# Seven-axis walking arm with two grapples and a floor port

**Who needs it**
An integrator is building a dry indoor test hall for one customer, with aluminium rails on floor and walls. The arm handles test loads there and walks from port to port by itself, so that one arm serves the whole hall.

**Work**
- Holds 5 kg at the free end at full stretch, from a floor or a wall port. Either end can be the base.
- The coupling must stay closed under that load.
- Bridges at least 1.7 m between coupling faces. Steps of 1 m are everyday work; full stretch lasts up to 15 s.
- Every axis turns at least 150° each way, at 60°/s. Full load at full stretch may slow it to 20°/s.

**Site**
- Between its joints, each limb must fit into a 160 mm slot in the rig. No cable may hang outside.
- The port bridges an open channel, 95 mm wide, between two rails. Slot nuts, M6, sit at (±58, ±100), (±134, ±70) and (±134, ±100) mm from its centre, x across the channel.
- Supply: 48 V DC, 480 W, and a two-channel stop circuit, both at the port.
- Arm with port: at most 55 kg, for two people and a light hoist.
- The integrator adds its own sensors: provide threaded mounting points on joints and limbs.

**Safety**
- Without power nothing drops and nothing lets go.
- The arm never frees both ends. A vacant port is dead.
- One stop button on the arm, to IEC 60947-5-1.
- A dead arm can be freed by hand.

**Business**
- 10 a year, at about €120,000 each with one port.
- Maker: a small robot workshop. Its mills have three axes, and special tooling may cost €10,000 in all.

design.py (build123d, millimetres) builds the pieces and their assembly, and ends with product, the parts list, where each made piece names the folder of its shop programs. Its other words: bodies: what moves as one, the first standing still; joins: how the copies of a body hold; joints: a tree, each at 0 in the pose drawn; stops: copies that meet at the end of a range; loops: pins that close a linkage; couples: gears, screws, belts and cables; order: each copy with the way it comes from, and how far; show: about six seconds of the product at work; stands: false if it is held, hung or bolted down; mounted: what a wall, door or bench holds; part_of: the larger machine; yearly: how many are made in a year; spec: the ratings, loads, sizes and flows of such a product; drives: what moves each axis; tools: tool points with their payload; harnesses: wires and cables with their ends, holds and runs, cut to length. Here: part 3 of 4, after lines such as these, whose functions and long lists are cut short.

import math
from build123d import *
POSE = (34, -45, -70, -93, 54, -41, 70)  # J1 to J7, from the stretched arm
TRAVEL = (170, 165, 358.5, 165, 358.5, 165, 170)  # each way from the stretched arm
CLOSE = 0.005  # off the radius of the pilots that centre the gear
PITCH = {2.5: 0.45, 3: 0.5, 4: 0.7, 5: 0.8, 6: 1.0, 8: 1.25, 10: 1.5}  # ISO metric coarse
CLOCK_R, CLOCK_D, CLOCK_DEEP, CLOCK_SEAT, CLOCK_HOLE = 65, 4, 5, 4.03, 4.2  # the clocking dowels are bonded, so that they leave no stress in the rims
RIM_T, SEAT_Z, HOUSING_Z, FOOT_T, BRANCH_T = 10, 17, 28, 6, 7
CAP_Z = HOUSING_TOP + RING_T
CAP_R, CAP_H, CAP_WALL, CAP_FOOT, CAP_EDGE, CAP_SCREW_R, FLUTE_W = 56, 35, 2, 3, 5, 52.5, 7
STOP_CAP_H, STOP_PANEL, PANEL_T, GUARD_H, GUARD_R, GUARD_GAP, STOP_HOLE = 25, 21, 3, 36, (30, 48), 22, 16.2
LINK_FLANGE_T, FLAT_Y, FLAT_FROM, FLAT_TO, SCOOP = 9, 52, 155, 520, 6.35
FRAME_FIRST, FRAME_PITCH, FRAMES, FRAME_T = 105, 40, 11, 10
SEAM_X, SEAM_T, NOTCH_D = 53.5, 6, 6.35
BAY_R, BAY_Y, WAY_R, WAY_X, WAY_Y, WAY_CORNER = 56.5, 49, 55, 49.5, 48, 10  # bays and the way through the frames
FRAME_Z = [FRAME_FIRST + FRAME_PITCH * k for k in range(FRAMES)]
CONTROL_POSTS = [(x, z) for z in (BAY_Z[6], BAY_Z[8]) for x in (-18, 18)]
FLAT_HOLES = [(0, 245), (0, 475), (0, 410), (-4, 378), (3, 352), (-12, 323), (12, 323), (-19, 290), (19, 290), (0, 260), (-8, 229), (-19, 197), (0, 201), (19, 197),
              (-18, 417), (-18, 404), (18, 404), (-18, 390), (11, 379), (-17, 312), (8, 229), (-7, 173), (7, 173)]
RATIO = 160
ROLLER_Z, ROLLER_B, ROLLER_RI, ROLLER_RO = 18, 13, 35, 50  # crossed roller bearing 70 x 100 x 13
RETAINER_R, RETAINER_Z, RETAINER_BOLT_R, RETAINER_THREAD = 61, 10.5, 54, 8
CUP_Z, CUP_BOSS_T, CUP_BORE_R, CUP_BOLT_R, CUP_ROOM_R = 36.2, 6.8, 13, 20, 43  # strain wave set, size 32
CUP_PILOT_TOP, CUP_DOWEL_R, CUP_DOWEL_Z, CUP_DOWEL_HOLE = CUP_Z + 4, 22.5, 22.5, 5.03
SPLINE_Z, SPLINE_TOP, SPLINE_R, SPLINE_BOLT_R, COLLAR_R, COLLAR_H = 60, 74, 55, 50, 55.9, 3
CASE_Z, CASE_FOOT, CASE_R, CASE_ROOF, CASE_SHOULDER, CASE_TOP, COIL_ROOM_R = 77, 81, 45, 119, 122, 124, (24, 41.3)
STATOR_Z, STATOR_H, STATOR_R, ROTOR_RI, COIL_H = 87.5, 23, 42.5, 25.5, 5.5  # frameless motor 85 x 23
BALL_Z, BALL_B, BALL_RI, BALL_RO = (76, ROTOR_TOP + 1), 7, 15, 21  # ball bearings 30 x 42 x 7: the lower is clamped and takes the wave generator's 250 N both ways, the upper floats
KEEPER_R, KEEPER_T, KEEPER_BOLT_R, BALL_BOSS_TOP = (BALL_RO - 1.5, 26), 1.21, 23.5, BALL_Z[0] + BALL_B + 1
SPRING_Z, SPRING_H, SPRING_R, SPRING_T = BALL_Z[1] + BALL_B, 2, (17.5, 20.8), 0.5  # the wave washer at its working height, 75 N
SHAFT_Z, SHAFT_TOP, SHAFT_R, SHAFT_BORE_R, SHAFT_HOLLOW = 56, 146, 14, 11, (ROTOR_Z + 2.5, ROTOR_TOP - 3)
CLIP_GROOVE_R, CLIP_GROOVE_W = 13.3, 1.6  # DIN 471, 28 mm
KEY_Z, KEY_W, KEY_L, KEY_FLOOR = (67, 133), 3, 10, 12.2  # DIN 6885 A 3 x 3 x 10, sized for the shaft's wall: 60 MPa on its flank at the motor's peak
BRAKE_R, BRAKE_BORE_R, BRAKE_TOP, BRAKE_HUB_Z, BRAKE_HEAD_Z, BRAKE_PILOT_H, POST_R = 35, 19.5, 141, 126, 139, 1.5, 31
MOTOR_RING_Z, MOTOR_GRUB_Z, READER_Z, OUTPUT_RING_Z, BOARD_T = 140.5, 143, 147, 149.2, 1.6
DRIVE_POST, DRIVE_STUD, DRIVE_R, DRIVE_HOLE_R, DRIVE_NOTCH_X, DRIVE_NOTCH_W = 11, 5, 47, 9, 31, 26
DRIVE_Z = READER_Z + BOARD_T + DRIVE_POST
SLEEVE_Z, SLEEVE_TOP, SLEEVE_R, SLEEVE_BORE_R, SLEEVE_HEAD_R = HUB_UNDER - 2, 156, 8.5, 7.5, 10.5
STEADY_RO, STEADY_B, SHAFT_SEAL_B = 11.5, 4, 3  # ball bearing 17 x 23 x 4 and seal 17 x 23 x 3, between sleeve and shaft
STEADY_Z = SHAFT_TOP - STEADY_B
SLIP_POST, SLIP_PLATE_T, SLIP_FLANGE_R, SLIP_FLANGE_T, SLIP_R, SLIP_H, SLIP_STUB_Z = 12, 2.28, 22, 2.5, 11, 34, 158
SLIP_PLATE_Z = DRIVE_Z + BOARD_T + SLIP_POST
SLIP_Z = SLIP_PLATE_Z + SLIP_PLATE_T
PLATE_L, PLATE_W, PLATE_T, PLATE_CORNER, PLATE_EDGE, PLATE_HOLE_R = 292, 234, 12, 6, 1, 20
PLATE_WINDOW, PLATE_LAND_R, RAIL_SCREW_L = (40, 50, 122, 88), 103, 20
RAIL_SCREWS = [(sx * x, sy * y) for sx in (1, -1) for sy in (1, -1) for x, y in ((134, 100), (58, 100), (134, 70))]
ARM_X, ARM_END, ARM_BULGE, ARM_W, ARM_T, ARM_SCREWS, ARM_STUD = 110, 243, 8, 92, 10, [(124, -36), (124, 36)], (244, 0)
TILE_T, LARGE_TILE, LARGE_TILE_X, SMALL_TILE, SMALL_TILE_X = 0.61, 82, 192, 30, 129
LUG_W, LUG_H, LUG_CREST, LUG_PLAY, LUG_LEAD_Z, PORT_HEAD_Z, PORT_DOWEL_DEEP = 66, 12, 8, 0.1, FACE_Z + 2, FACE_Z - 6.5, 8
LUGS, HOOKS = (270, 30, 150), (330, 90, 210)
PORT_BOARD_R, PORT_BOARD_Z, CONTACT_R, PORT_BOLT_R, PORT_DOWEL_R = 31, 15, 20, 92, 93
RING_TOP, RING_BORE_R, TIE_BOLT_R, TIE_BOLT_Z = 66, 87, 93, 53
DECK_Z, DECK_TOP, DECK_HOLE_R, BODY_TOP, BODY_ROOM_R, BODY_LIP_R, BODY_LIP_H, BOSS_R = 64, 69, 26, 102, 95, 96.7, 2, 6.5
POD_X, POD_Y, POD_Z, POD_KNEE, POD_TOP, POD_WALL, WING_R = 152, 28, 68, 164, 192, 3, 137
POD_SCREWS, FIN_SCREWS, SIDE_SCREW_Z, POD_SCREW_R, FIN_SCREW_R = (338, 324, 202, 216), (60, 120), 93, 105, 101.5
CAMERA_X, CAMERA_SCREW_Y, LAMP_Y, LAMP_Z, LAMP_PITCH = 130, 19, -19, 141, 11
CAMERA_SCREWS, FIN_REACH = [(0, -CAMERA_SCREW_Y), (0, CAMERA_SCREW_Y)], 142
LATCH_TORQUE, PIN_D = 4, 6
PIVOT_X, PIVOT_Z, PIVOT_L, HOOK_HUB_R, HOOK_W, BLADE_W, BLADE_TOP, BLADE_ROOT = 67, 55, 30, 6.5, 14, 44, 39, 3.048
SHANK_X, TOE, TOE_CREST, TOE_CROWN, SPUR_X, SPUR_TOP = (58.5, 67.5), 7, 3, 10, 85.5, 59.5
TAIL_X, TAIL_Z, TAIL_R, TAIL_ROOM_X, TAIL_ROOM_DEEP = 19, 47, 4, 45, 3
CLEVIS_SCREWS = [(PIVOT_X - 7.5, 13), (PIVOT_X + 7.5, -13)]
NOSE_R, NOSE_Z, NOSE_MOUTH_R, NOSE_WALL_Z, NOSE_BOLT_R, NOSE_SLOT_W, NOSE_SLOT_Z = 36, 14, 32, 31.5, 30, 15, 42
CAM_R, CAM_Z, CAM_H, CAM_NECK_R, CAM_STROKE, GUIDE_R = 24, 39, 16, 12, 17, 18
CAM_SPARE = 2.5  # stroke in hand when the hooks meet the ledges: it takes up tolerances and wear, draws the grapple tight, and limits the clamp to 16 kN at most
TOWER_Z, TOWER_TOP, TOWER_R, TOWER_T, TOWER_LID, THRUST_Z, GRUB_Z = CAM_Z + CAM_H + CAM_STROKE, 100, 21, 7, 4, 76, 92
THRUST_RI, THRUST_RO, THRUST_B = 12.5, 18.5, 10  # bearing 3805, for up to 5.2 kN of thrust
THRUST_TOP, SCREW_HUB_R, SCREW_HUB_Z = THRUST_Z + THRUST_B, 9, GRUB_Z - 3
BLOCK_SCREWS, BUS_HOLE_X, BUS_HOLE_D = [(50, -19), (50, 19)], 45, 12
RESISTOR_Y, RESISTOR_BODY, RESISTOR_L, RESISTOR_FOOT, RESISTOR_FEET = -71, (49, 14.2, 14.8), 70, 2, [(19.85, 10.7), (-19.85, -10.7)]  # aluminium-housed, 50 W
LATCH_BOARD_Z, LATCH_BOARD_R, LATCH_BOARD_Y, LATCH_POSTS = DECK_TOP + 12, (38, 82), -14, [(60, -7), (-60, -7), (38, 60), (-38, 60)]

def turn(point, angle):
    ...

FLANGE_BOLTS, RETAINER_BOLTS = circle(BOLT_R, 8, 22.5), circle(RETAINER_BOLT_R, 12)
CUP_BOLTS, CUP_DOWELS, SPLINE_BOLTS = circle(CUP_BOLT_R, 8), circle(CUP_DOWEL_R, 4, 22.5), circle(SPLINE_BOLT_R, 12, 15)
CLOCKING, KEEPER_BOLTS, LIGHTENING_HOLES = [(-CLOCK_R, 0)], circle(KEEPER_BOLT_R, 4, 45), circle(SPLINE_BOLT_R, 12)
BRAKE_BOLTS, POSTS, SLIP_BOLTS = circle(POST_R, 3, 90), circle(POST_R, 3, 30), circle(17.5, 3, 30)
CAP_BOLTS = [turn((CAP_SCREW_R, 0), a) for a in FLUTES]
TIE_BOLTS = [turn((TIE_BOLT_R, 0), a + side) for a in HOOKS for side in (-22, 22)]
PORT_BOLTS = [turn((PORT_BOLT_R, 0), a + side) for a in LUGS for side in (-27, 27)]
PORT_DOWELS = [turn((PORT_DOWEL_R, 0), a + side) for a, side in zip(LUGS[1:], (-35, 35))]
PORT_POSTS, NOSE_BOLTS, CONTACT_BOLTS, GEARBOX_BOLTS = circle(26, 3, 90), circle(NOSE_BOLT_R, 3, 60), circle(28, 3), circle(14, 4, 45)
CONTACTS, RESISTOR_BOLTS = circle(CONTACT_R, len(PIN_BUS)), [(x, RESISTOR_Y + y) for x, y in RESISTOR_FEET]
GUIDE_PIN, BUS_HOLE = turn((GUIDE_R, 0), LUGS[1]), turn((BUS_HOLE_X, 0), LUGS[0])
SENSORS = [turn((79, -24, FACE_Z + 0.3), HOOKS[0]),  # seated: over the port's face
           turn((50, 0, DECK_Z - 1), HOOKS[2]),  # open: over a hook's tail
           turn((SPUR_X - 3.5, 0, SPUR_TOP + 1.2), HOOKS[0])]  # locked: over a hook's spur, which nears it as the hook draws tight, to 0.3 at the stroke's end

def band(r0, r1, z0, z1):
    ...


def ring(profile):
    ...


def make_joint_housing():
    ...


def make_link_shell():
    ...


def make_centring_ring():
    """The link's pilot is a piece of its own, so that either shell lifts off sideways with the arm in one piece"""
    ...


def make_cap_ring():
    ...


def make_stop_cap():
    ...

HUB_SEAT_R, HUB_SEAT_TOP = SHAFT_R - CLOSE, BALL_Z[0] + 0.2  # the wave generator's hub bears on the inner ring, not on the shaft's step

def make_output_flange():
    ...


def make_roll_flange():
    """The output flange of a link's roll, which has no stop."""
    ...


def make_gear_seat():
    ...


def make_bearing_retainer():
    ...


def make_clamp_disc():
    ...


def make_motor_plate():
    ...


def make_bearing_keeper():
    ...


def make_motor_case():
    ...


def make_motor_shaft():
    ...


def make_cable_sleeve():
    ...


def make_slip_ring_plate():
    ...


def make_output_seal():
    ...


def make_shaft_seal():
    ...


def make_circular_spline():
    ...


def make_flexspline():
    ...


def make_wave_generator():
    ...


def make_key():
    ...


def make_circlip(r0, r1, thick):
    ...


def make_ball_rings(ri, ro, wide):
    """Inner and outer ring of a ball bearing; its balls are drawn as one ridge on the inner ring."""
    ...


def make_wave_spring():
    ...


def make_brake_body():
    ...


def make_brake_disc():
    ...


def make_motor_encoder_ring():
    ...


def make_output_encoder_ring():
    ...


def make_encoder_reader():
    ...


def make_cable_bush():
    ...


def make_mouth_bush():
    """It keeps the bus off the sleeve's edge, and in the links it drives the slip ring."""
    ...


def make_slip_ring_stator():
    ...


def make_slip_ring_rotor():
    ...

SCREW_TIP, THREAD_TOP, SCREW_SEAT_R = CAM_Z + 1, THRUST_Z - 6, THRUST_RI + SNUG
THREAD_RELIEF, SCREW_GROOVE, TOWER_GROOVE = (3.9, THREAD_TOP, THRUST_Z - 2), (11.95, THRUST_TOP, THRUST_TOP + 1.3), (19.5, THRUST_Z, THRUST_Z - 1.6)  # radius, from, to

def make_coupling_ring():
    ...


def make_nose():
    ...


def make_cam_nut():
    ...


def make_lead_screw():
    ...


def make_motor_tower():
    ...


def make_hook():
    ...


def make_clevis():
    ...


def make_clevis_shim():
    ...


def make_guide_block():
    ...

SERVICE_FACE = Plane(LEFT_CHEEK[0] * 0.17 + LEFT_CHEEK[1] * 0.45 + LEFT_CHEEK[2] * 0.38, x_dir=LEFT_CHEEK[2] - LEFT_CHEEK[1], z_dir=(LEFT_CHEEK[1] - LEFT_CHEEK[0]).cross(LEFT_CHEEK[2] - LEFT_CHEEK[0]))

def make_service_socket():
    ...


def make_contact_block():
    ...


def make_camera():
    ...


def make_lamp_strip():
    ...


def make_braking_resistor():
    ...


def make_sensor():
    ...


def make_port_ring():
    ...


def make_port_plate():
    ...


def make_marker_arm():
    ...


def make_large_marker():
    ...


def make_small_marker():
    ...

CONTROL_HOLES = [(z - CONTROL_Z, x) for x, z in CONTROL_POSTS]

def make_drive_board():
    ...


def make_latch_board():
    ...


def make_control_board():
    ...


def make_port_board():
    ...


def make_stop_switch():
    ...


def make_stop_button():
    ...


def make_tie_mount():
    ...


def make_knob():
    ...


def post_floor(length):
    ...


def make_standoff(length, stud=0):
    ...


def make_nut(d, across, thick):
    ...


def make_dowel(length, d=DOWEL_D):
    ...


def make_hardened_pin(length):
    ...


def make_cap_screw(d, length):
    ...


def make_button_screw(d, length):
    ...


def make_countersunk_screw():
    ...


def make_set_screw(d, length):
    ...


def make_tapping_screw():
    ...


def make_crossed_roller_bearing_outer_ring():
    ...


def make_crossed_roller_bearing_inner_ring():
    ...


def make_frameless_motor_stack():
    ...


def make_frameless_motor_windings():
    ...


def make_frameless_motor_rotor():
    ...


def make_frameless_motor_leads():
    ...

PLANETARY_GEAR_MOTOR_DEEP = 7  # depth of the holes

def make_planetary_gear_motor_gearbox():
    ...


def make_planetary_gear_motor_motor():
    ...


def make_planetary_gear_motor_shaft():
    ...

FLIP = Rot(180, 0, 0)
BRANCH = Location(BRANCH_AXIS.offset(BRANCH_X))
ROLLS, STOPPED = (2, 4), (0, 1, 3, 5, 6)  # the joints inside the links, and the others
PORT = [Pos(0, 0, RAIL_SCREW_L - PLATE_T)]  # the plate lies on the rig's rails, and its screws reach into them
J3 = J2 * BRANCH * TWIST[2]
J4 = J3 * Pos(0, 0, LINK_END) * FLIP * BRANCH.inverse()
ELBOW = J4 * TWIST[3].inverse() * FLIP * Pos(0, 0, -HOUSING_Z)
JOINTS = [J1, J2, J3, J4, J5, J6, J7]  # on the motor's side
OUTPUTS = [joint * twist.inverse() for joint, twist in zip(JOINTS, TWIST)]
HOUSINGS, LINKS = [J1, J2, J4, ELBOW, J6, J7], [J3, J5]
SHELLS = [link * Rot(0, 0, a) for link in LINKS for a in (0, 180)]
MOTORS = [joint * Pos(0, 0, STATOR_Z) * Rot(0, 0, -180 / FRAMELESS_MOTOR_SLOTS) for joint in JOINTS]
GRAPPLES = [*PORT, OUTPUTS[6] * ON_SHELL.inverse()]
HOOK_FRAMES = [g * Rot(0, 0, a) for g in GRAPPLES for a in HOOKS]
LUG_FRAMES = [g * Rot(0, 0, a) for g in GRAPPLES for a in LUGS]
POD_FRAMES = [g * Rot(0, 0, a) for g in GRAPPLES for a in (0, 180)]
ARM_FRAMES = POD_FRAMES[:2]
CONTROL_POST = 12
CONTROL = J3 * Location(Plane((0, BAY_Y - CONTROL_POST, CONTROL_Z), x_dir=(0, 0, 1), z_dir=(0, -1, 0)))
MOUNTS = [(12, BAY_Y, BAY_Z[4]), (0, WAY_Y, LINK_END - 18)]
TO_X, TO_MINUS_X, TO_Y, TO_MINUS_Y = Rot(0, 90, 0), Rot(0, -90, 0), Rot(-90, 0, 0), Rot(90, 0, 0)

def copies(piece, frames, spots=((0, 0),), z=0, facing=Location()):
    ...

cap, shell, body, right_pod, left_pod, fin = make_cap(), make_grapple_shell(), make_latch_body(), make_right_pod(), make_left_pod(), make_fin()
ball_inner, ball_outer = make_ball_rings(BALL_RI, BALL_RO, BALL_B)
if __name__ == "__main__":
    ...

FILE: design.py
    thrust_inner, thrust_outer = make_ball_rings(THRUST_RI, THRUST_RO, THRUST_B)
    steady_inner, steady_outer = make_ball_rings(SLEEVE_R, STEADY_RO, STEADY_B)
    flange_faces = [o * Pos(0, 0, -(FOOT_T if k == 3 else BRANCH_T)) for k, o in enumerate(OUTPUTS)] + [h * BRANCH * Pos(0, 0, -BRANCH_T) for h in (J4, ELBOW)]
    board_tops = [joint * Pos(0, 0, SLIP_Z if k in ROLLS else DRIVE_Z + BOARD_T) for k, joint in enumerate(JOINTS)]
    assembly = Compound(children=[
        *copies(make_port_plate(), PORT),  # Port plate
        *copies(make_port_ring(), PORT),  # Port ring
        *copies(make_dowel(16), PORT, PORT_DOWELS, 2),  # Port dowel
        *copies(make_cap_screw(6, 40), PORT, PORT_BOLTS, PORT_HEAD_Z),  # Port screw
        *copies(make_cap_screw(6, RAIL_SCREW_L), PORT, RAIL_SCREWS, PLATE_T),  # Rail screw
        *copies(ring(band(1.6, 3, PLATE_T, PORT_BOARD_Z)), PORT, PORT_POSTS),  # Port board spacer
        *copies(make_port_board(), PORT, z=PORT_BOARD_Z),  # Port board
        *copies(make_button_screw(3, 12), PORT, PORT_POSTS, PORT_BOARD_Z + BOARD_T),  # Port board screw
        *copies(make_marker_arm(), ARM_FRAMES),  # Marker arm
        *copies(make_cap_screw(5, 20), ARM_FRAMES, ARM_SCREWS, PLATE_T + ARM_T),  # Marker arm screw
        *copies(make_cap_screw(5, 10), ARM_FRAMES, [ARM_STUD], PLATE_T + ARM_T),  # Marker end screw
        *copies(make_large_marker(), ARM_FRAMES, [(LARGE_TILE_X, 0)], PLATE_T + ARM_T),  # Large marker
        *copies(make_small_marker(), ARM_FRAMES, [(SMALL_TILE_X, 0)], PLATE_T + ARM_T),  # Small marker
        *copies(make_joint_housing(), HOUSINGS),  # Joint housing
        *copies(make_link_shell(), SHELLS),  # Link shell
        *copies(make_centring_ring(), LINKS),  # Centring ring
        *copies(make_cap_screw(3, 12), SHELLS, [(SEAM_X, SEAM_T, z) for z in FRAME_Z], facing=TO_Y),  # Seam screw
        *copies(make_button_screw(5, 16), JOINTS, FLANGE_BOLTS, HOUSING_Z + FOOT_T),  # Foot screw
        *copies(make_cap_screw(5, 16), flange_faces, FLANGE_BOLTS, 0, FLIP),  # Flange screw
        *copies(make_cap_ring(), HOUSINGS),  # Cap ring
        *copies(cap, HOUSINGS[:2], z=CAP_Z),  # Black cap
        *copies(make_stop_cap(), [J4], z=CAP_Z),  # Stop cap
        *copies(cap, HOUSINGS[3:], z=CAP_Z),  # White cap
        *copies(make_cap_screw(3, 14), HOUSINGS, CAP_BOLTS, CAP_Z + CAP_FOOT),  # Cap screw
        *copies(make_stop_switch(), [J4], z=CAP_Z + STOP_PANEL),  # Stop switch
        *copies(make_stop_button(), [J4], z=CAP_Z + STOP_PANEL),  # Stop button
        *copies(ring(band(8, 11, -PANEL_T - 4, -PANEL_T)), [J4], z=CAP_Z + STOP_PANEL),  # Stop switch nut
        *copies(make_knob(), SHELLS[1:2], [(FLAT_HOLES[0][0], FLAT_Y, FLAT_HOLES[0][1])], facing=TO_Y),  # Link knob
        *copies(make_tie_mount(), LINKS, MOUNTS, facing=TO_MINUS_Y),  # Tie mount
        *copies(make_standoff(CONTROL_POST), [J3], [(x, BAY_Y, z) for x, z in CONTROL_POSTS], facing=TO_MINUS_Y),  # Control standoff
        *copies(make_countersunk_screw(), [J3], [(x, FLAT_Y - 0.04, z) for x, z in CONTROL_POSTS], facing=TO_Y),  # Control standoff screw
        *copies(make_control_board(), [CONTROL]),  # Control board
        *copies(make_cap_screw(3, 6), [CONTROL], CONTROL_HOLES, BOARD_T),  # Control board screw
        *copies(make_gear_seat(), JOINTS),  # Gear seat
        *copies(make_dowel(2 * CLOCK_DEEP, CLOCK_D), JOINTS, CLOCKING, HOUSING_Z - CLOCK_DEEP),  # Seat dowel
        *copies(make_crossed_roller_bearing_outer_ring(), JOINTS, z=ROLLER_Z),  # Crossed roller outer ring
        *copies(make_crossed_roller_bearing_inner_ring(), OUTPUTS, z=ROLLER_Z),  # Crossed roller inner ring
        *copies(make_bearing_retainer(), JOINTS),  # Bearing retainer
        *copies(make_output_seal(), JOINTS),  # Output seal
        *copies(make_cap_screw(4, 14), JOINTS, RETAINER_BOLTS, RETAINER_Z, FLIP),  # Retainer screw
        *copies(make_output_flange(), [OUTPUTS[k] for k in STOPPED]),  # Output flange
        *copies(make_roll_flange(), [OUTPUTS[k] for k in ROLLS]),  # Roll flange
        *copies(make_dowel(2 * CLOCK_DEEP, CLOCK_D), OUTPUTS, CLOCKING, -CLOCK_DEEP),  # Output dowel
        *copies(make_clamp_disc(), OUTPUTS),  # Clamp disc
        *copies(make_dowel(20), OUTPUTS, CUP_DOWELS, CUP_DOWEL_Z),  # Flexspline dowel
        *copies(make_flexspline(), OUTPUTS),  # Flexspline
        *copies(make_cap_screw(8, 25), OUTPUTS, CUP_BOLTS, CUP_Z + CUP_BOSS_T),  # Flexspline screw
        *copies(make_circular_spline(), JOINTS),  # Circular spline
        *copies(make_wave_generator(), JOINTS),  # Wave generator
        *copies(make_key(), JOINTS, [(KEY_FLOOR, 0, z) for z in KEY_Z]),  # Key
        *copies(make_circlip(CLIP_GROOVE_R, 16.5, 1.5), JOINTS, z=SPLINE_Z - 1.5),  # Shaft circlip
        *copies(make_motor_plate(), JOINTS),  # Motor plate
        *copies(make_bearing_keeper(), JOINTS),  # Bearing keeper
        *copies(make_button_screw(2.5, 6), JOINTS, KEEPER_BOLTS, BALL_Z[0] - KEEPER_T, FLIP),  # Keeper screw
        *copies(make_motor_shaft(), JOINTS),  # Motor shaft
        *copies(make_shaft_seal(), JOINTS, z=SHAFT_Z + SHAFT_SEAL_B, facing=FLIP),  # Shaft seal
        *copies(steady_outer, JOINTS, z=STEADY_Z),  # Sleeve bearing outer ring
        *copies(steady_inner, OUTPUTS, z=STEADY_Z),  # Sleeve bearing inner ring
        *copies(ball_inner, JOINTS, [(0, 0, z) for z in BALL_Z]),  # Motor bearing inner ring
        *copies(ball_outer, JOINTS, [(0, 0, z) for z in BALL_Z]),  # Motor bearing outer ring
        *copies(make_wave_spring(), JOINTS, z=SPRING_Z),  # Wave spring
        *copies(make_frameless_motor_rotor(), MOTORS),  # Rotor
        *copies(make_frameless_motor_stack(), MOTORS),  # Stator
        *copies(make_frameless_motor_windings(), MOTORS),  # Stator windings
        *copies(make_frameless_motor_leads(), MOTORS),  # Stator leads
        *copies(make_motor_case(), JOINTS),  # Motor case
        *copies(make_cap_screw(5, 30), JOINTS, SPLINE_BOLTS, CASE_FOOT),  # Spline screw
        *copies(make_brake_body(), JOINTS),  # Brake body
        *copies(make_brake_disc(), JOINTS),  # Brake disc
        *copies(make_cap_screw(3, 20), JOINTS, BRAKE_BOLTS, BRAKE_HEAD_Z),  # Brake screw
        *copies(make_motor_encoder_ring(), JOINTS),  # Motor encoder ring
        *copies(make_set_screw(3, 4), JOINTS, [(-HUB_SEAT_R - 4, 0)], MOTOR_GRUB_Z, TO_MINUS_X),  # Motor ring set screw
        *copies(make_standoff(READER_Z - BRAKE_TOP, 6), JOINTS, POSTS, BRAKE_TOP),  # Reader standoff
        *copies(make_encoder_reader(), JOINTS),  # Encoder reader
        *copies(make_cable_sleeve(), OUTPUTS),  # Cable sleeve
        *copies(make_cable_bush(), OUTPUTS),  # Cable bush
        *copies(make_mouth_bush(), OUTPUTS),  # Mouth bush
        *copies(make_output_encoder_ring(), OUTPUTS),  # Output encoder ring
        *copies(make_set_screw(3, 4), OUTPUTS, [(CLOSE - SLEEVE_R - 4, 0)], OUTPUT_RING_Z + 4, TO_MINUS_X),  # Output ring set screw
        *copies(make_standoff(DRIVE_POST, DRIVE_STUD), JOINTS, POSTS, READER_Z + BOARD_T),  # Drive standoff
        *copies(make_drive_board(), JOINTS, z=DRIVE_Z),  # Drive board
        *copies(make_cap_screw(3, 6), board_tops, POSTS),  # Drive board screw
        *copies(make_standoff(SLIP_POST, 6), LINKS, POSTS, DRIVE_Z + BOARD_T),  # Slip ring standoff
        *copies(make_slip_ring_plate(), LINKS),  # Slip ring plate
        *copies(make_slip_ring_stator(), LINKS, z=SLIP_Z),  # Slip ring stator
        *copies(make_slip_ring_rotor(), [OUTPUTS[k] for k in ROLLS]),  # Slip ring rotor
        *copies(make_cap_screw(3, 8), LINKS, SLIP_BOLTS, SLIP_Z + SLIP_FLANGE_T),  # Slip ring screw
        *copies(make_nut(3, 5.5, 2.4), LINKS, SLIP_BOLTS, SLIP_PLATE_Z, FLIP),  # Slip ring nut
        *copies(shell, GRAPPLES[:1]),  # Bright grapple shell
        *copies(shell, GRAPPLES[1:]),  # White grapple shell
        *copies(body, GRAPPLES[:1]),  # Bright latch body
        *copies(body, GRAPPLES[1:]),  # White latch body
        *copies(make_coupling_ring(), GRAPPLES),  # Coupling ring
        *copies(make_cap_screw(5, 60), GRAPPLES, TIE_BOLTS, TIE_BOLT_Z, FLIP),  # Grapple screw
        *copies(make_nose(), GRAPPLES),  # Nose
        *copies(make_dowel(40), GRAPPLES, [GUIDE_PIN], NOSE_WALL_Z),  # Guide pin
        *copies(make_contact_block(), GRAPPLES),  # Contact block
        *copies(make_cap_screw(3, 12), GRAPPLES, CONTACT_BOLTS, 24, FLIP),  # Contact block screw
        *copies(make_hook(), HOOK_FRAMES),  # Hook
        *copies(make_clevis(), HOOK_FRAMES),  # Clevis
        *copies(make_clevis_shim(), HOOK_FRAMES),  # Clevis shim
        *copies(make_hardened_pin(PIVOT_L), HOOK_FRAMES, [(PIVOT_X, -PIVOT_L / 2)], PIVOT_Z, TO_Y),  # Pivot pin
        *copies(make_cap_screw(5, 16), HOOK_FRAMES, CLEVIS_SCREWS, DECK_TOP),  # Clevis screw
        *copies(make_guide_block(), LUG_FRAMES),  # Guide block
        *copies(make_tapping_screw(), LUG_FRAMES, BLOCK_SCREWS, DECK_TOP),  # Guide block screw
        *copies(make_cam_nut(), GRAPPLES),  # Cam nut
        *copies(make_lead_screw(), GRAPPLES),  # Lead screw
        *copies(make_set_screw(5, 6), GRAPPLES, [(SCREW_HUB_R, 0)], GRUB_Z, TO_X),  # Lead screw set screw
        *copies(thrust_inner, GRAPPLES, z=THRUST_Z),  # Screw bearing inner ring
        *copies(thrust_outer, GRAPPLES, z=THRUST_Z),  # Screw bearing outer ring
        *copies(make_circlip(SCREW_GROOVE[0], THRUST_RI + 1.9, 1.2), GRAPPLES, z=THRUST_TOP),  # Lead screw circlip
        *copies(make_circlip(THRUST_RO - 2.2, TOWER_GROOVE[0], 1.5), GRAPPLES, z=THRUST_Z - 1.5),  # Tower circlip
        *copies(make_motor_tower(), GRAPPLES),  # Motor tower
        *copies(make_cap_screw(4, 20), GRAPPLES, NOSE_BOLTS, DECK_TOP + TOWER_T),  # Tower screw
        *copies(make_planetary_gear_motor_gearbox(), GRAPPLES, z=TOWER_TOP, facing=FLIP),  # Latch gearbox
        *copies(make_planetary_gear_motor_motor(), GRAPPLES, z=TOWER_TOP, facing=FLIP),  # Latch motor
        *copies(make_planetary_gear_motor_shaft(), GRAPPLES, z=TOWER_TOP, facing=FLIP),  # Latch motor shaft
        *copies(make_cap_screw(3, 8), GRAPPLES, GEARBOX_BOLTS, TOWER_TOP - TOWER_LID, FLIP),  # Latch motor screw
        *copies(make_sensor(), GRAPPLES, SENSORS),  # Latch sensor
        *copies(make_nut(5, 8, 2.5), GRAPPLES, [p[:2] for p in SENSORS], DECK_TOP),  # Sensor nut
        *copies(make_braking_resistor(), GRAPPLES, [(0, RESISTOR_Y)], DECK_TOP),  # Braking resistor
        *copies(make_cap_screw(3, 6), GRAPPLES, RESISTOR_BOLTS, DECK_TOP + RESISTOR_FOOT),  # Resistor screw
        *copies(make_standoff(LATCH_BOARD_Z - DECK_TOP, 5), GRAPPLES, LATCH_POSTS, DECK_TOP),  # Latch standoff
        *copies(make_latch_board(), GRAPPLES, z=LATCH_BOARD_Z),  # Latch board
        *copies(make_cap_screw(3, 6), GRAPPLES, LATCH_POSTS, LATCH_BOARD_Z + BOARD_T),  # Latch board screw
        *copies(right_pod, GRAPPLES[:1]),  # Black right pod
        *copies(left_pod, GRAPPLES[:1]),  # Black left pod
        *copies(fin, GRAPPLES[:1]),  # Black fin
        *copies(right_pod, GRAPPLES[1:]),  # White right pod
        *copies(left_pod, GRAPPLES[1:]),  # White left pod
        *copies(fin, GRAPPLES[1:]),  # White fin
        *copies(make_cap_screw(3, 10), [g * Rot(0, 0, a) for g in GRAPPLES for a in POD_SCREWS], [(POD_SCREW_R, 0)], SIDE_SCREW_Z, TO_X),  # Pod screw
        *copies(make_cap_screw(3, 8), [g * Rot(0, 0, a) for g in GRAPPLES for a in FIN_SCREWS], [(FIN_SCREW_R, 0)], SIDE_SCREW_Z, TO_X),  # Fin screw
        *copies(make_service_socket(), [g * Location(SERVICE_FACE) for g in GRAPPLES]),  # Service socket
        *copies(make_camera(), POD_FRAMES, [(CAMERA_X, 0)], POD_Z + POD_WALL),  # Camera
        *copies(make_button_screw(3, 8), POD_FRAMES, [(CAMERA_X, y) for _, y in CAMERA_SCREWS], POD_Z, FLIP),  # Camera screw
        *copies(make_lamp_strip(), [f * Pos(POD_X - POD_WALL, LAMP_Y * (-1) ** k, LAMP_Z) for k, f in enumerate(POD_FRAMES)]),  # Lamp strip
    ])


# ---- The product


def at(frame, *point):
    return [round(v, 4) for v in (frame * Pos(*point)).position]


def way(frame, *vector):
    return [round(v, 6) for v in ((frame * Pos(*vector)).position - frame.position).normalized()]


def of(k, *kinds):
    """The copies that belong to unit k; a kind is a name, or a name and how many each unit has."""
    counted = [(kind, 1) if isinstance(kind, str) else kind for kind in kinds]
    return [f"{name}-{k * each + i + 1}" for name, each in counted for i in range(each)]


def put(names, frame=None, vector=(0, 0, 1), travel=30):
    return {"put": names, "from": way(frame, *vector), "travel": travel} if frame else {"put": names}


def over_sleeve(names, frame):
    return put(names, frame, travel=OVER_SLEEVE)


def flange_screws(names, frame, side):
    """The eight screws of a flange come in from its two sides, and then along their axes. Their heads face the barrel, so a torque wrench with a stub hexagon insert tightens them."""
    return [{"put": half, "path": [[17 * v for v in way(frame, 0, 0, side)], [60 * v for v in way(frame, 0, y, 0)]]} for half, y in ((names[:4], 1), (names[4:], -1))]


def group(name, *steps):
    return {"group": name, "steps": list(steps)}


def made(folder, material, finish, **more):
    return {"folder": folder, "material": material, "finish": finish, **more}


def unit(name, material, finish, grams, **more):
    return {"bought": name, "material": material, "finish": finish, "grams": grams, **more}


def thread(size, start, end, male=False, pitch=None):
    return {"male": male, "d": size, "pitch": pitch or PITCH[size], "from": list(start), "to": list(end)}


def tapped(size, spots, z0, z1):
    return [thread(size, (x, y, z0), (x, y, z1)) for x, y in spots]


def standoff(length, stud):
    return unit(f"hexagon standoff M3 x {length}, male-female", "brass", "nickel", 0.2 * length, threads=[thread(3, (0, 0, length), (0, 0, post_floor(length))), thread(3, (0, 0, 0), (0, 0, -stud), True)])


AL, AL_HARD, AL_SHEET, TITANIUM = "aluminium 6061-T6", "aluminium 7075-T6", "aluminium 5052-H32", "titanium grade 2"
PEARL, WHITE, BLACK = "#e2e0dc paint", "#ebeae6 plastic", "black plastic"
GEAR = "strain wave reducer, high-torque cup component set 32, 160 to 1, 178 N m, 484 N m peak, boss drilled for 8 M8 and 4 dowels, wave generator hub 16 long, bored 28 H6 with a 3 mm keyway"
ROLLER = "crossed roller bearing 70 x 100 x 13, split outer ring, 27.7 kN static (C0), 19.4 kN dynamic (C), type RB7013"
BALL = "thin section bearing 30 x 42 x 7, radial, sealed, C3, 2.9 kN"
STEADY = "thin section bearing 17 x 23 x 4, radial, sealed, 1 kN"
MOTOR = "frameless torque motor 85 x 23, bore 51, 2.4 N m, Hall sensors"
BRAKE = "slim spring-applied brake 4 N m, lifted by 24 V 20 W and held by 8.5 V 2.5 W, bore 28 with a 3 mm keyway, 70 x 17"
ENCODER = "double magnetic ring encoder 50, absolute 19 bit, BiSS-C on RS-422, 5 V"
GEAR_MOTOR = "planetary gear motor 36 mm, 24 V, 45 rpm, 4 N m"
THRUST = "double row angular contact ball bearing 3805, 25 x 37 x 10, sealed, 5 kN static"
SLIP_RING = "capsule slip ring 22 mm, gold contacts, 60 V, 4 rings of 10 A and 8 of 2 A, with leads, one pair twisted for CAN"
STOP = "emergency stop button 16 mm, 40 mm head, short body, 2 NC, with 4-way socket"

# Cap screws are class 12.9 and button screws 10.9, zinc flake coated. Every machine screw and set screw goes in with medium thread locker.
FASTENERS = {
    "ISO4762 M3x6": ["Control board screw", "Drive board screw", "Latch board screw", "Resistor screw"], "ISO4762 M3x8": ["Latch motor screw", "Fin screw", "Slip ring screw"], "ISO4762 M3x10": ["Pod screw"],
    "ISO4762 M3x12": ["Seam screw", "Contact block screw"], "ISO4762 M3x14": ["Cap screw"], "ISO4762 M3x20": ["Brake screw"], "ISO4762 M4x14": ["Retainer screw"], "ISO4762 M4x20": ["Tower screw"],
    "ISO4762 M5x16": ["Flange screw", "Clevis screw"], "ISO4762 M5x30": ["Spline screw"], "ISO4762 M5x60": ["Grapple screw"], "ISO4032 M3": ["Slip ring nut"], "ISO4026 M5x6": ["Lead screw set screw"],
    "ISO4762 M6x40": ["Port screw"], "ISO4762 M8x25": ["Flexspline screw"], "ISO7380 M2.5x6": ["Keeper screw"], "ISO7380 M3x8": ["Camera screw"], "ISO7380 M3x12": ["Port board screw"], "ISO7380 M5x16": ["Foot screw"],
    "ISO10642 M3x8": ["Control standoff screw"], "ISO4026 M3x4": ["Motor ring set screw", "Output ring set screw"], "TAPPING 2.9x13": ["Guide block screw"], "ISO4035 M5x0.5": ["Sensor nut"]}
GROUND = {"ISO2338 5x16": ["Port dowel"], "ISO2338 5x20": ["Flexspline dowel"], "ISO2338 5x40": ["Guide pin"], "ISO2338 4x10": ["Seat dowel", "Output dowel"]}
PIECES = {
    "Port plate": made("port_plate", AL, "aluminium"), "Port ring": made("port_ring", AL_HARD, "nickel"), "Marker arm": made("marker_arm", AL, "aluminium"),
    "Large marker": made("large_marker", AL_SHEET, "white paint"), "Small marker": made("small_marker", AL_SHEET, "white paint"),
    "Joint housing": made("joint_housing", "aluminium A356", PEARL),  # T6
    "Link shell": made("link_shell", AL, PEARL), "Centring ring": made("centring_ring", AL, "aluminium"), "Cap ring": made("cap_ring", AL_SHEET, PEARL),
    "Black cap": made("cap", "PA12", BLACK), "White cap": made("cap", "PA12", WHITE), "Stop cap": made("stop_cap", "PA12", BLACK),
    "Gear seat": made("gear_seat", AL_HARD, PEARL), "Output flange": made("output_flange", AL_HARD, PEARL), "Roll flange": made("roll_flange", AL_HARD, PEARL),
    "Bearing retainer": made("bearing_retainer", AL_HARD, "nickel"), "Bearing keeper": made("bearing_keeper", "stainless steel 304", "stainless steel"),
    "Clamp disc": made("clamp_disc", AL_HARD, "aluminium"), "Motor plate": made("motor_plate", AL, "aluminium"), "Motor case": made("motor_case", AL, "aluminium"),
    "Motor shaft": made("motor_shaft", TITANIUM, "titanium"), "Cable sleeve": made("cable_sleeve", AL_HARD, "aluminium"), "Slip ring plate": made("slip_ring_plate", AL_SHEET, "aluminium"),
    "Bright grapple shell": made("grapple_shell", AL, "aluminium"), "White grapple shell": made("grapple_shell", AL, PEARL),
    "Bright latch body": made("latch_body", AL_HARD, "aluminium"), "White latch body": made("latch_body", AL_HARD, PEARL),  # end B's two are painted over the anodising
    "Coupling ring": made("coupling_ring", AL_HARD, "nickel"), "Nose": made("nose", AL_HARD, "aluminium"), "Motor tower": made("motor_tower", AL, "aluminium"),
    "Hook": made("hook", "stainless steel 420", "stainless steel"), "Clevis": made("clevis", AL_HARD, "aluminium"), "Guide block": made("guide_block", "PA12", BLACK),  # the hooks are hardened to 50 HRC
    "Clevis shim": made("clevis_shim", "stainless steel 304", "stainless steel"), "Cam nut": made("cam_nut", "phosphor bronze", "bronze", threads=[thread(10, (0, 0, CAM_Z), (0, 0, CAM_Z + CAM_H))]),
    "Lead screw": made("lead_screw", "stainless steel 303", "stainless steel", threads=[thread(10, (0, 0, SCREW_TIP), (0, 0, THREAD_TOP), True)]),
    **{f"{colour} {name}": made(name.replace(" ", "_"), "PA12", finish) for colour, finish in (("Black", BLACK), ("White", WHITE)) for name in ("right pod", "left pod", "fin")},
    **{f"{name} board": made(f"{name.lower()}_board", "FR4", "green") for name in ("Port", "Control", "Drive", "Latch")},
    **{name: {"bought": size, "finish": finish} for table, finish in ((FASTENERS, "zinc steel"), (GROUND, "ground steel")) for size, names in table.items() for name in names},
    "Pivot pin": unit(f"hardened dowel pin {PIN_D} m6 x {PIVOT_L}, steel, ISO 8734", "hardened steel, 60 HRC", "ground steel", 6.66),
    "Rail screw": {"bought": "ISO4762 M6x20", "hosted": True},  # into the slot nuts of the rig's rails
    "Marker arm screw": {"bought": "ISO4762 M5x20", "finish": "blackened steel"}, "Marker end screw": {"bought": "ISO4762 M5x10", "finish": "blackened steel"},
    "Port board spacer": unit("spacer sleeve 3.2 x 6 x 3", "PA6", "white plastic", 0.1),
    "Circular spline": unit(GEAR, "cast iron", "grey steel", 445), "Flexspline": unit(GEAR, "alloy steel", "bright steel", 178), "Wave generator": unit(GEAR, "bearing steel", "bright steel", 267),
    "Crossed roller outer ring": unit(ROLLER, "bearing steel", "ground steel", 199.7), "Crossed roller inner ring": unit(ROLLER, "bearing steel", "ground steel", 150.3),
    "Motor bearing outer ring": unit(BALL, "bearing steel", "ground steel", 15), "Motor bearing inner ring": unit(BALL, "bearing steel", "ground steel", 10),
    "Sleeve bearing outer ring": unit(STEADY, "bearing steel", "ground steel", 2), "Sleeve bearing inner ring": unit(STEADY, "bearing steel", "ground steel", 2),
    "Screw bearing outer ring": unit(THRUST, "bearing steel", "ground steel", 20), "Screw bearing inner ring": unit(THRUST, "bearing steel", "ground steel", 14),
    "Slip ring stator": unit(SLIP_RING, "PBT-GF30", BLACK, 25), "Slip ring rotor": unit(SLIP_RING, "PBT-GF30", BLACK, 8),
    "Stator": unit(MOTOR, "laminated silicon steel", "steel", 290.6), "Rotor": unit(MOTOR, "steel ring with neodymium magnets", "nickel", 191.2),
    "Stator windings": unit(MOTOR, "copper, potted", "copper", 170), "Stator leads": unit(MOTOR, "copper wire in ptfe, glass-epoxy board", "green", 3.52),
    "Brake body": unit(BRAKE, "steel", "blackened steel", 245, threads=tapped(3, POSTS, BRAKE_TOP, BRAKE_TOP - 8)), "Brake disc": unit(BRAKE, "aluminium", "grey steel", 30),
    "Encoder reader": unit(ENCODER, "FR4", "blue", 12),
    "Motor encoder ring": unit(ENCODER, "aluminium", "black", 16, threads=[thread(3, (-SHAFT_R - 4.5, 0, MOTOR_GRUB_Z), (-SHAFT_R, 0, MOTOR_GRUB_Z))]),
    "Output encoder ring": unit(ENCODER, "aluminium", "black", 15, threads=[thread(3, (-SLEEVE_R - 4.5, 0, OUTPUT_RING_Z + 4), (-SLEEVE_R, 0, OUTPUT_RING_Z + 4))]),
    "Output seal": unit("rotary shaft seal 78 x 88 x 5, FKM", "rubber FKM", "black rubber", 10), "Shaft seal": unit("rotary shaft seal 17 x 23 x 3, FKM", "rubber FKM", "black rubber", 1),
    "Wave spring": unit("wave spring washer for a 42 bearing bore, 41.6 x 35 x 0.5, 75 N", "spring steel", "bright steel", 1.558, flexible=True),
    "Key": unit("parallel key DIN 6885 A 3 x 3 x 10", "steel C45", "steel", 0.7),
    "Shaft circlip": unit("external circlip DIN 471 28 x 1.5", "spring steel", "blackened steel", 3, flexible=True),
    "Lead screw circlip": unit("external circlip DIN 471 25 x 1.2", "spring steel", "blackened steel", 1.9, flexible=True),
    "Tower circlip": unit("internal spiral circlip without lugs, for groove DIN 472 37 x 1.5", "spring steel", "blackened steel", 3.7, flexible=True),
    "Cable bush": unit("slit cable bush 15 for a 5 mm cable", "silicone", "black rubber", 2.5), "Mouth bush": unit("flanged cable bush 9 for a 15 mm hole", "TPU", "black rubber", 2),
    "Braking resistor": unit("aluminium-housed wirewound resistor 15 ohm, 50 W, 250 W for 5 s", "aluminium", "gold", 32),
    "Reader standoff": standoff(READER_Z - BRAKE_TOP, 6), "Slip ring standoff": standoff(SLIP_POST, 6), "Drive standoff": standoff(DRIVE_POST, DRIVE_STUD), "Latch standoff": standoff(12, 5),
    "Control standoff": unit("hexagon standoff M3 x 12", "brass", "nickel", 2, threads=tapped(3, [(0, 0)], 0, CONTROL_POST)),
    "Tie mount": unit("adhesive cable tie mount 13 x 13", "PA6", "white plastic", 0.4),
    "Link knob": unit("flat knob 30 with M3 stud", "PA6", "#d8488c plastic", 8, threads=[thread(3, (0, 0, 0), (0, 0, -4), True)]),
    "Stop switch": unit(STOP, "PA6", "yellow plastic", 10, threads=[thread(16, (0, 0, -10), (0, 0, -1), True, 1)]), "Stop button": unit(STOP, "PA6", "red plastic", 8),
    "Stop switch nut": unit("panel nut M16 x 1 of the stop button", "PA6", "grey plastic", 1, threads=[thread(16, (0, 0, -PANEL_T - 4), (0, 0, -PANEL_T), False, 1)]),
    "Latch gearbox": unit(GEAR_MOTOR, "steel and zinc", "steel", 181.7, threads=tapped(3, GEARBOX_BOLTS, 0, -PLANETARY_GEAR_MOTOR_DEEP)), "Latch motor": unit(GEAR_MOTOR, "zinc steel", "grey zinc steel", 215),
    "Latch motor shaft": unit(GEAR_MOTOR, "steel C45", "steel", 11),
    "Contact block": unit("sprung contact block, 10 pins, 60 V 9 A a pin, with leads from its back", "PEEK", "gold", 44),
    "Camera": unit("marker-reading camera module with ring light, 5 V 1.5 W, serial", "aluminium", BLACK, 30, threads=tapped(3, CAMERA_SCREWS, 0, 7)),
    "Lamp strip": unit("three-colour status lamp strip, 5 V 0.2 W", "PC", "dark grey plastic", 2),
    "Service socket": unit("Micro-D socket, 9 ways, with a JST GH socket behind", "aluminium", "gold", 2),
    "Latch sensor": unit("inductive proximity sensor M5 x 0.5, long range, 10 to 30 V, PNP, switching at 2.5 mm", "stainless steel", "stainless steel", 4, threads=[thread(5, (0, 0, 0), (0, 0, 26), True, 0.5)])}

BELOW, OVER_SLEEVE = (0, 0, -1), SLEEVE_TOP + 4
LINK_NAMES = ["base", "shoulder roll", "shoulder pitch", "link A", "link B", "wrist pitch", "wrist roll", "grapple B"]
BODIES = {name: [] for name in LINK_NAMES}
JOINS, HINGES, COUPLES, LOOPS, DRIVES, STOPS, ORDER = [], [], [], [], [], [], []


def add_slip_ring(k, motor_side, output_side):
    """A link's roll has no stop, and needs no count of its turns: its bus does not twist."""
    f, i, name = JOINTS[k], ROLLS.index(k), f"J{k + 1} slip ring"
    BODIES[motor_side] += of(i, ("Slip ring standoff", 3), "Slip ring plate", "Slip ring stator", ("Slip ring screw", 3), ("Slip ring nut", 3))
    BODIES[output_side] += of(i, "Slip ring rotor")
    JOINS.append([*of(i, "Slip ring rotor"), *of(k, "Mouth bush"), "press"])
    ORDER.append(group(name, put(of(i, "Slip ring plate")), put(of(i, "Slip ring stator", "Slip ring rotor"), f), put(of(i, ("Slip ring screw", 3)), f, travel=45), put(of(i, ("Slip ring nut", 3)), f, BELOW)))
    return [put(of(i, ("Slip ring standoff", 3)), f), put([f"@{name}"], f)]


def add_cartridge(k):
    """Bodies, joins, axes and the order of assembly of one joint's cartridge."""
    f, out, name = JOINTS[k], OUTPUTS[k], f"J{k + 1}"
    motor_side, output_side = LINK_NAMES[k + (k < 3)], LINK_NAMES[k + (k >= 3)]
    flange = of(ROLLS.index(k), "Roll flange") if k in ROLLS else of(STOPPED.index(k), "Output flange")
    inner, outer, keys = of(k, ("Motor bearing inner ring", 2)), of(k, ("Motor bearing outer ring", 2)), of(k, ("Key", 2))
    stator = of(k, "Stator", "Stator windings", "Stator leads")
    BODIES[motor_side] += outer + stator + of(k, "Gear seat", "Seat dowel", "Crossed roller outer ring", "Bearing retainer", "Output seal", ("Retainer screw", 12), "Circular spline", "Motor plate", "Wave spring",
                                              "Motor case", ("Spline screw", 12), "Brake body", ("Brake screw", 3), ("Reader standoff", 3), "Encoder reader", ("Drive standoff", 3), "Drive board",
                                              ("Drive board screw", 3), ("Foot screw", 8), "Bearing keeper", ("Keeper screw", 4))
    BODIES[output_side] += flange + of(k, "Output dowel", "Crossed roller inner ring", "Clamp disc", "Flexspline", ("Flexspline screw", 8), "Cable sleeve", "Cable bush", "Output encoder ring",
                                      "Output ring set screw", ("Flange screw", 8), ("Flexspline dowel", 4), "Sleeve bearing inner ring", "Mouth bush")
    BODIES[f"{name} rotor"] = inner + keys + of(k, "Motor shaft", "Rotor", "Wave generator", "Shaft circlip", "Brake disc", "Motor encoder ring", "Motor ring set screw", "Shaft seal",
                                                "Sleeve bearing outer ring")
    JOINS.extend([[*of(k, "Seat dowel", "Gear seat"), "glue"], [*of(k, "Output dowel"), *flange, "glue"], [*of(k, "Output seal", "Bearing retainer"), "press"],
                  [*of(k, "Cable sleeve"), *flange, "press"], [*of(k, "Cable bush", "Cable sleeve"), "press"], [*of(k, "Stator", "Motor case"), "glue"],
                  [*of(k, "Rotor", "Motor shaft"), "glue"], *[[fitted, *of(k, "Motor shaft"), "press"] for fitted in inner + keys + of(k, "Shaft seal", "Sleeve bearing outer ring")],
                  [outer[0], *of(k, "Motor plate"), "press"], [*of(k, "Mouth bush", "Cable sleeve"), "press"], *[[dowel, *flange, "press"] for dowel in of(k, ("Flexspline dowel", 4))]])
    HINGES.append({"name": name, "type": "hinge", "on": LINK_NAMES[k], "moves": LINK_NAMES[k + 1], "at": at(f, 0, 0, ROLLER_Z + ROLLER_B / 2), "axis": way(f, 0, 0, 1 if k < 3 else -1),
                   "range": [-TRAVEL[k] - POSE[k], TRAVEL[k] - POSE[k]]})
    HINGES.append({"name": f"{name} rotor", "type": "hinge", "on": motor_side, "moves": f"{name} rotor", "at": at(f, 0, 0, STATOR_Z), "axis": way(f, 0, 0, -1 if k < 3 else 1)})
    COUPLES.append({"follows": f"{name} rotor", "drive": name, "ratio": -RATIO if k < 3 else RATIO, "between": of(k, "Wave generator", "Flexspline"), "unit": True})
    # The ratings are those of the largest gear that the housing takes. The root joint carries 217 N m in a step of 1 m, within the 250 N m that the motor gives without end.
    # Beyond 1.15 m of reach, or 0.95 m with 5 kg, it carries more, up to 405 N m stretched level. The planner allows that for 20 s at a time, lets the joint wait on its brake,
    # and keeps each cycle's cubic mean under the gear's rating.
    # The brake holds 640 N m without the gear's friction; a stronger one would overload the gear in an emergency stop.
    DRIVES.append({"joint": name, "by": of(k, "Stator", "Rotor"), "rated": 178, "peak": 484, "speed": 60, "brake": True})
    slip_ring = add_slip_ring(k, motor_side, output_side) if k in ROLLS else []
    ORDER.extend([
        group(f"{name} retainer", put(of(k, "Bearing retainer")), put(of(k, "Output seal"), f, BELOW)),
        group(f"{name} stator", put(of(k, "Motor case")), put(stator, f, BELOW, 50), put(of(k, "Wave spring"), f, BELOW, 45)),
        group(f"{name} plate", put(of(k, "Motor plate")), put([inner[0], outer[0]], f, BELOW), put(of(k, "Bearing keeper"), f, BELOW), put(of(k, ("Keeper screw", 4)), f, BELOW)),
        group(f"{name} motor", put(of(k, "Motor shaft")), put(of(k, "Shaft seal"), f, BELOW), put(of(k, "Sleeve bearing outer ring", "Sleeve bearing inner ring"), f),
              put(of(k, "Rotor"), f, travel=60), put([f"@{name} plate"], f, BELOW), put([inner[1], outer[1]], f, travel=35),
              {"put": keys[:1], "path": [[6 * v for v in way(f, 1, 0, 0)], [30 * v for v in way(f, *BELOW)]]}, put(keys[1:], f, (1, 0, 0)),
              put([f"@{name} stator"], f, travel=70), put(of(k, "Wave generator"), f, BELOW), put(of(k, "Shaft circlip"), f, BELOW, 8)),
        # Dowels and sleeve are pressed into the bare flange, with a hollow anvil behind its hub. Gear, motor, brake and encoder then go on over the sleeve.
        group(f"{name} flange", put(flange), put(of(k, ("Flexspline dowel", 4)), f), put(of(k, "Cable sleeve"), f, BELOW, OVER_SLEEVE)),
        group(f"{name} cartridge", put(of(k, "Gear seat")), put(of(k, "Seat dowel"), f), put(of(k, "Crossed roller outer ring", "Crossed roller inner ring"), f, BELOW),
              put([f"@{name} retainer"], f, BELOW), put(of(k, ("Retainer screw", 12)), f, BELOW), put([f"@{name} flange"], f, BELOW, OVER_SLEEVE), put(of(k, "Output dowel"), f, BELOW),
              over_sleeve(of(k, "Clamp disc"), f), over_sleeve(of(k, "Flexspline"), f), put(of(k, ("Flexspline screw", 8)), f, travel=55), over_sleeve(of(k, "Circular spline"), f),
              over_sleeve([f"@{name} motor"], f), put(of(k, ("Spline screw", 12)), f, travel=65), over_sleeve(of(k, "Brake body", "Brake disc"), f), put(of(k, ("Brake screw", 3)), f),
              put(of(k, "Motor encoder ring"), f), put(of(k, "Motor ring set screw"), f, (-1, 0, 0)), put(of(k, ("Reader standoff", 3)), f), put(of(k, "Encoder reader"), f),
              put(of(k, "Output encoder ring"), f), put(of(k, "Output ring set screw"), out, (-1, 0, 0)), put(of(k, ("Drive standoff", 3)), f),
              put(of(k, "Mouth bush"), f), put(of(k, "Drive board"), f), *slip_ring, put(of(k, ("Drive board screw", 3)), f), put(of(k, "Cable bush"), f, BELOW, 40))])


def hook_angle(lift):
    drop = PIVOT_Z - TAIL_Z
    tail = math.hypot(PIVOT_X - TAIL_X, drop)
    return round(math.degrees(math.asin(drop / tail) - math.asin((drop - lift) / tail)), 2)


def add_latch(k):
    """The same for one grapple's latch, pods and fin."""
    g, name, body = GRAPPLES[k], f"latch {'AB'[k]}", LINK_NAMES[7 * k]
    colour, metal = ("Black", "White")[k], ("Bright", "White")[k]
    BODIES[body] += of(0, f"{metal} grapple shell", f"{metal} latch body", f"{colour} right pod", f"{colour} left pod", f"{colour} fin") + of(
        k, "Coupling ring", ("Grapple screw", 6), "Nose", "Guide pin", "Contact block", ("Contact block screw", 3), ("Clevis", 3), ("Pivot pin", 3), ("Clevis screw", 6), ("Guide block", 3),
        ("Guide block screw", 6), "Screw bearing outer ring", "Tower circlip", "Motor tower", ("Tower screw", 3), "Latch gearbox", "Latch motor", ("Latch motor screw", 4), ("Latch sensor", 3), ("Sensor nut", 3),
        ("Latch standoff", 4), "Latch board", ("Latch board screw", 4), ("Pod screw", 4), ("Fin screw", 2), ("Camera", 2), ("Camera screw", 4), ("Lamp strip", 2), ("Clevis shim", 3), "Service socket",
        "Braking resistor", ("Resistor screw", 2))
    BODIES[f"{name} screw"] = of(k, "Lead screw", "Lead screw set screw", "Screw bearing inner ring", "Lead screw circlip", "Latch motor shaft")
    BODIES[f"{name} cam"] = of(k, "Cam nut")
    JOINS.extend([[*of(k, "Guide pin", "Nose"), "press"], [*of(k, "Screw bearing inner ring", "Lead screw"), "press"],
                  [*of(k, "Service socket"), f"{colour} left pod-1", "glue"]])
    stroke = [-CAM_SPARE * k, CAM_STROKE]  # on the port, the ledges stop the hooks; at the free end the nut runs on to the nose's floor
    HINGES.append({"name": name, "type": "hinge", "on": body, "moves": f"{name} screw", "at": at(g, 0, 0, THRUST_Z), "axis": way(g, *BELOW), "range": [360 * lift / PITCH[10] for lift in stroke]})
    HINGES.append({"name": f"{name} cam", "type": "slide", "on": body, "moves": f"{name} cam", "at": at(g, 0, 0, TAIL_Z), "axis": way(g, 0, 0, 1), "range": stroke})
    COUPLES.append({"follows": f"{name} cam", "drive": name, "ratio": PITCH[10] / 360, "between": of(k, "Cam nut", "Lead screw")})
    STOPS.extend([{"joint": f"{name} cam", "at": stroke[0], "between": of(k, "Cam nut", "Nose") if k else of(0, "Hook", "Port ring")},
                  {"joint": f"{name} cam", "at": CAM_STROKE, "between": of(k, "Cam nut", "Motor tower")}])
    DRIVES.append({"joint": name, "by": of(k, "Latch gearbox", "Latch motor shaft"), "rated": LATCH_TORQUE, "peak": 5, "speed": 270})  # it shuts with the first and breaks loose with the second
    hooks, blocks = [], []
    for i in range(3 * k, 3 * k + 3):
        h, hook = HOOK_FRAMES[i], f"hook {i + 1}"
        BODIES[hook] = of(i, "Hook")
        JOINS.append([*of(i, "Pivot pin", "Clevis"), "press"])
        HINGES.append({"name": hook, "type": "hinge", "on": body, "moves": hook, "at": at(h, PIVOT_X, 0, PIVOT_Z), "axis": way(h, 0, 1, 0), "range": [hook_angle(lift) for lift in stroke]})
        LOOPS.append({"between": [f"{name} cam", hook], "type": "slot", "at": at(h, TAIL_X, 0, TAIL_Z), "axis": way(h, 0, 1, 0), "along": way(h, 1, 0, 0)})
        ORDER.append(group(hook, put(of(i, "Clevis")), put(of(i, "Hook"), h, BELOW), put(of(i, "Pivot pin"), h, (0, 1, 0), 40), put(of(i, "Clevis shim"), h)))
        hooks += [put([f"@{hook}"], h, (1, 0, 0), 90), put(of(i, ("Clevis screw", 2)), g, travel=55)]
        blocks += [put(of(i, "Guide block"), g, BELOW, 50), put(of(i, ("Guide block screw", 2)), g, travel=55)]
    ORDER.extend([
        group(f"{name} screw", put(of(k, "Lead screw")), put(of(k, "Screw bearing inner ring", "Screw bearing outer ring"), g), put(of(k, "Lead screw circlip"), g, travel=18)),
        group(f"{name} drive", put(of(k, "Motor tower")), put(of(k, "Latch gearbox", "Latch motor", "Latch motor shaft"), g), put(of(k, ("Latch motor screw", 4)), g, BELOW, 45), put([f"@{name} screw"], g, BELOW),
              put(of(k, "Tower circlip"), g, BELOW, 35), put(of(k, "Lead screw set screw"), g, (1, 0, 0)), put(of(k, "Cam nut"), g, BELOW)),
        group(f"{name} nose", put(of(k, "Nose")), put(of(k, "Guide pin"), g, travel=40), put(of(k, "Contact block"), g, BELOW),
              put(of(k, ("Contact block screw", 3)), g, BELOW)),
        group(name, put([f"{metal} latch body-1"]), put([f"@{name} nose"], g, BELOW), put([f"@{name} drive"], g, travel=70), put(of(k, ("Tower screw", 3)), g, travel=50), *hooks, *blocks,
              put(of(k, "Braking resistor"), g, travel=45), put(of(k, ("Resistor screw", 2)), g, travel=45),
              put(of(k, ("Latch sensor", 3)), g, travel=60), put(of(k, ("Sensor nut", 3)), g, travel=45), put(of(k, ("Latch standoff", 4)), g, travel=45), put(of(k, "Latch board"), g, travel=100),
              put(of(k, ("Latch board screw", 4)), g))])
    for i, side in enumerate(("right", "left"), 2 * k):
        p, service = POD_FRAMES[i], [put(of(k, "Service socket"), g * Location(SERVICE_FACE))] * (side == "left")
        ORDER.append(group(f"pod {i + 1}", put([f"{colour} {side} pod-1"]), *service, put(of(i, "Lamp strip"), p, (-1, 0, 0), 70),
                           {"put": of(i, "Camera"), "path": [[5 * v for v in way(p, 0, 0, 1)], [70 * v for v in way(p, -1, 0, 0)]]}, put(of(i, ("Camera screw", 2)), p, BELOW)))
        JOINS.append([*of(i, "Lamp strip"), f"{colour} {side} pod-1", "glue"])


def close_grapple(k):
    g, fin = GRAPPLES[k], f"{('Black', 'White')[k]} fin-1"
    return [put([f"@latch {'AB'[k]}"], g, BELOW, 80), put(of(k, "Coupling ring"), g, BELOW, 55), put(of(k, ("Grapple screw", 6)), g, BELOW, 70),
            put([f"@pod {2 * k + 1}"], g, (1, 0, 0)), put([f"@pod {2 * k + 2}"], g, (-1, 0, 0)), put([fin], g, (0, 1, 0)),
            *[put([screw], g, turn((1, 0, 0), a), 55) for screw, a in zip(of(k, ("Pod screw", 4), ("Fin screw", 2)), POD_SCREWS + FIN_SCREWS)]]


def add_link(i, k):
    f, inward, shells = LINKS[i], (0, -1, 0), of(i, ("Link shell", 2))
    BODIES[LINK_NAMES[3 + i]] += shells + of(i, "Centring ring", ("Seam screw", 2 * FRAMES), ("Tie mount", 2)) + of(7 + i, ("Flange screw", 8))
    JOINS.extend([mount, shells[0], "glue"] for mount in of(i, ("Tie mount", 2)))
    control = [put(of(0, ("Control standoff", 4)), f, inward, 55), put(of(0, ("Control standoff screw", 4)), f, (0, 1, 0)), put(["Control board-1"], f, inward, 45),
               put(of(0, ("Control board screw", 4)), f, inward, 45)]
    ORDER.append(group(f"J{k + 1}", put(shells[:1]), put(of(i, ("Tie mount", 2)), f, inward, 55), *(control if i == 0 else []), put([f"@J{k + 1} cartridge"], f, inward, 75),
                       put(shells[1:], f, inward, 75), put(of(2 * i, ("Seam screw", FRAMES)), f, (0, 1, 0), 40), put(of(2 * i + 1, ("Seam screw", FRAMES)), f, inward, 40),
                       *flange_screws(of(k, ("Foot screw", 8)), f, 1), put(of(i, "Centring ring"), f)))


def bolt_on(names, flange, frame, side):
    """A module goes onto a flange, and the flange's screws go in; a grapple's go in through its open shell."""
    screws = of(flange, ("Flange screw", 8))
    return [put(names, frame, (0, 0, side), 15), *([put(screws, frame, BELOW, 130)] if flange in (0, 6) else flange_screws(screws, frame, -1))]


for joint in range(7):
    add_cartridge(joint)
for end in range(2):
    add_latch(end)
    add_link(end, ROLLS[end])
CAPS = ["Black cap-1", "Black cap-2", "Stop cap-1", "White cap-1", "White cap-2", "White cap-3"]
for index, joint in enumerate((0, 1, 3, None, 5, 6)):
    BODIES[LINK_NAMES[index + 1]] += [CAPS[index]] + of(index, "Joint housing", "Cap ring", ("Cap screw", 8))
    if joint is not None:
        ORDER.append(group(f"J{joint + 1}", put(of(index, "Joint housing")), put([f"@J{joint + 1} cartridge"], JOINTS[joint], BELOW, 135), *flange_screws(of(joint, ("Foot screw", 8)), JOINTS[joint], 1)))
BODIES["link A"] += of(0, "Stop switch", "Stop button", "Stop switch nut", "Link knob", ("Control standoff", 4), ("Control standoff screw", 4), "Control board", ("Control board screw", 4))
JOINS += [[dowel, "Port plate-1", "press"] for dowel in of(0, ("Port dowel", 2))]
JOINS += [[*of(side, f"{size} marker", "Marker arm"), "glue"] for side in range(2) for size in ("Large", "Small")]
ORDER += [
    group("stop cap", put(["Stop cap-1"]), put(["Stop switch-1", "Stop button-1"], J4, travel=40), put(["Stop switch nut-1"], J4, BELOW)),
    group("port", put(["Port plate-1"]), put(of(0, ("Port dowel", 2)), *PORT), put(["Port ring-1"], *PORT), put(of(0, ("Port screw", 6)), *PORT, travel=65),
          put(of(0, ("Port board spacer", 3)), *PORT, travel=50), put(["Port board-1"], *PORT, travel=50), put(of(0, ("Port board screw", 3)), *PORT, travel=60), put(of(0, ("Marker arm", 2)), *PORT),
          put(of(0, ("Marker arm screw", 4), ("Marker end screw", 2), ("Large marker", 2), ("Small marker", 2)), *PORT), put(of(0, ("Rail screw", 12)), *PORT)),
    put(["Bright grapple shell-1"]), *bolt_on(["@J1"], 0, OUTPUTS[0], 1), *bolt_on(["@J2"], 1, OUTPUTS[1], 1), *bolt_on(["@J3"], 2, OUTPUTS[2], 1), *bolt_on(["@J4"], 7, J4 * BRANCH, -1),
    *bolt_on(["Joint housing-4"], 3, OUTPUTS[3], -1), *bolt_on(["@J5"], 8, ELBOW * BRANCH, 1), *bolt_on(["@J6"], 4, OUTPUTS[4], -1), *bolt_on(["@J7"], 5, OUTPUTS[5], -1),
    *bolt_on(["White grapple shell-1"], 6, OUTPUTS[6], -1), put(["Link knob-1"], J3, (0, -1, 0)),
    *[put(of(i, "Cap ring"), f) for i, f in enumerate(HOUSINGS)], *close_grapple(0), *close_grapple(1),
    *[step for i, f in enumerate(HOUSINGS) for step in (put(["@stop cap" if f is J4 else CAPS[i]], f), put(of(i, ("Cap screw", 8)), f, travel=50))],
    {**put(["@port"], *PORT, BELOW, 50), "aside": {f"Hook-{i + 1}": turn((-TOE - 0.5, 0, 0), a) for i, a in enumerate(HOOKS)}}]  # the hooks swing open on their pins
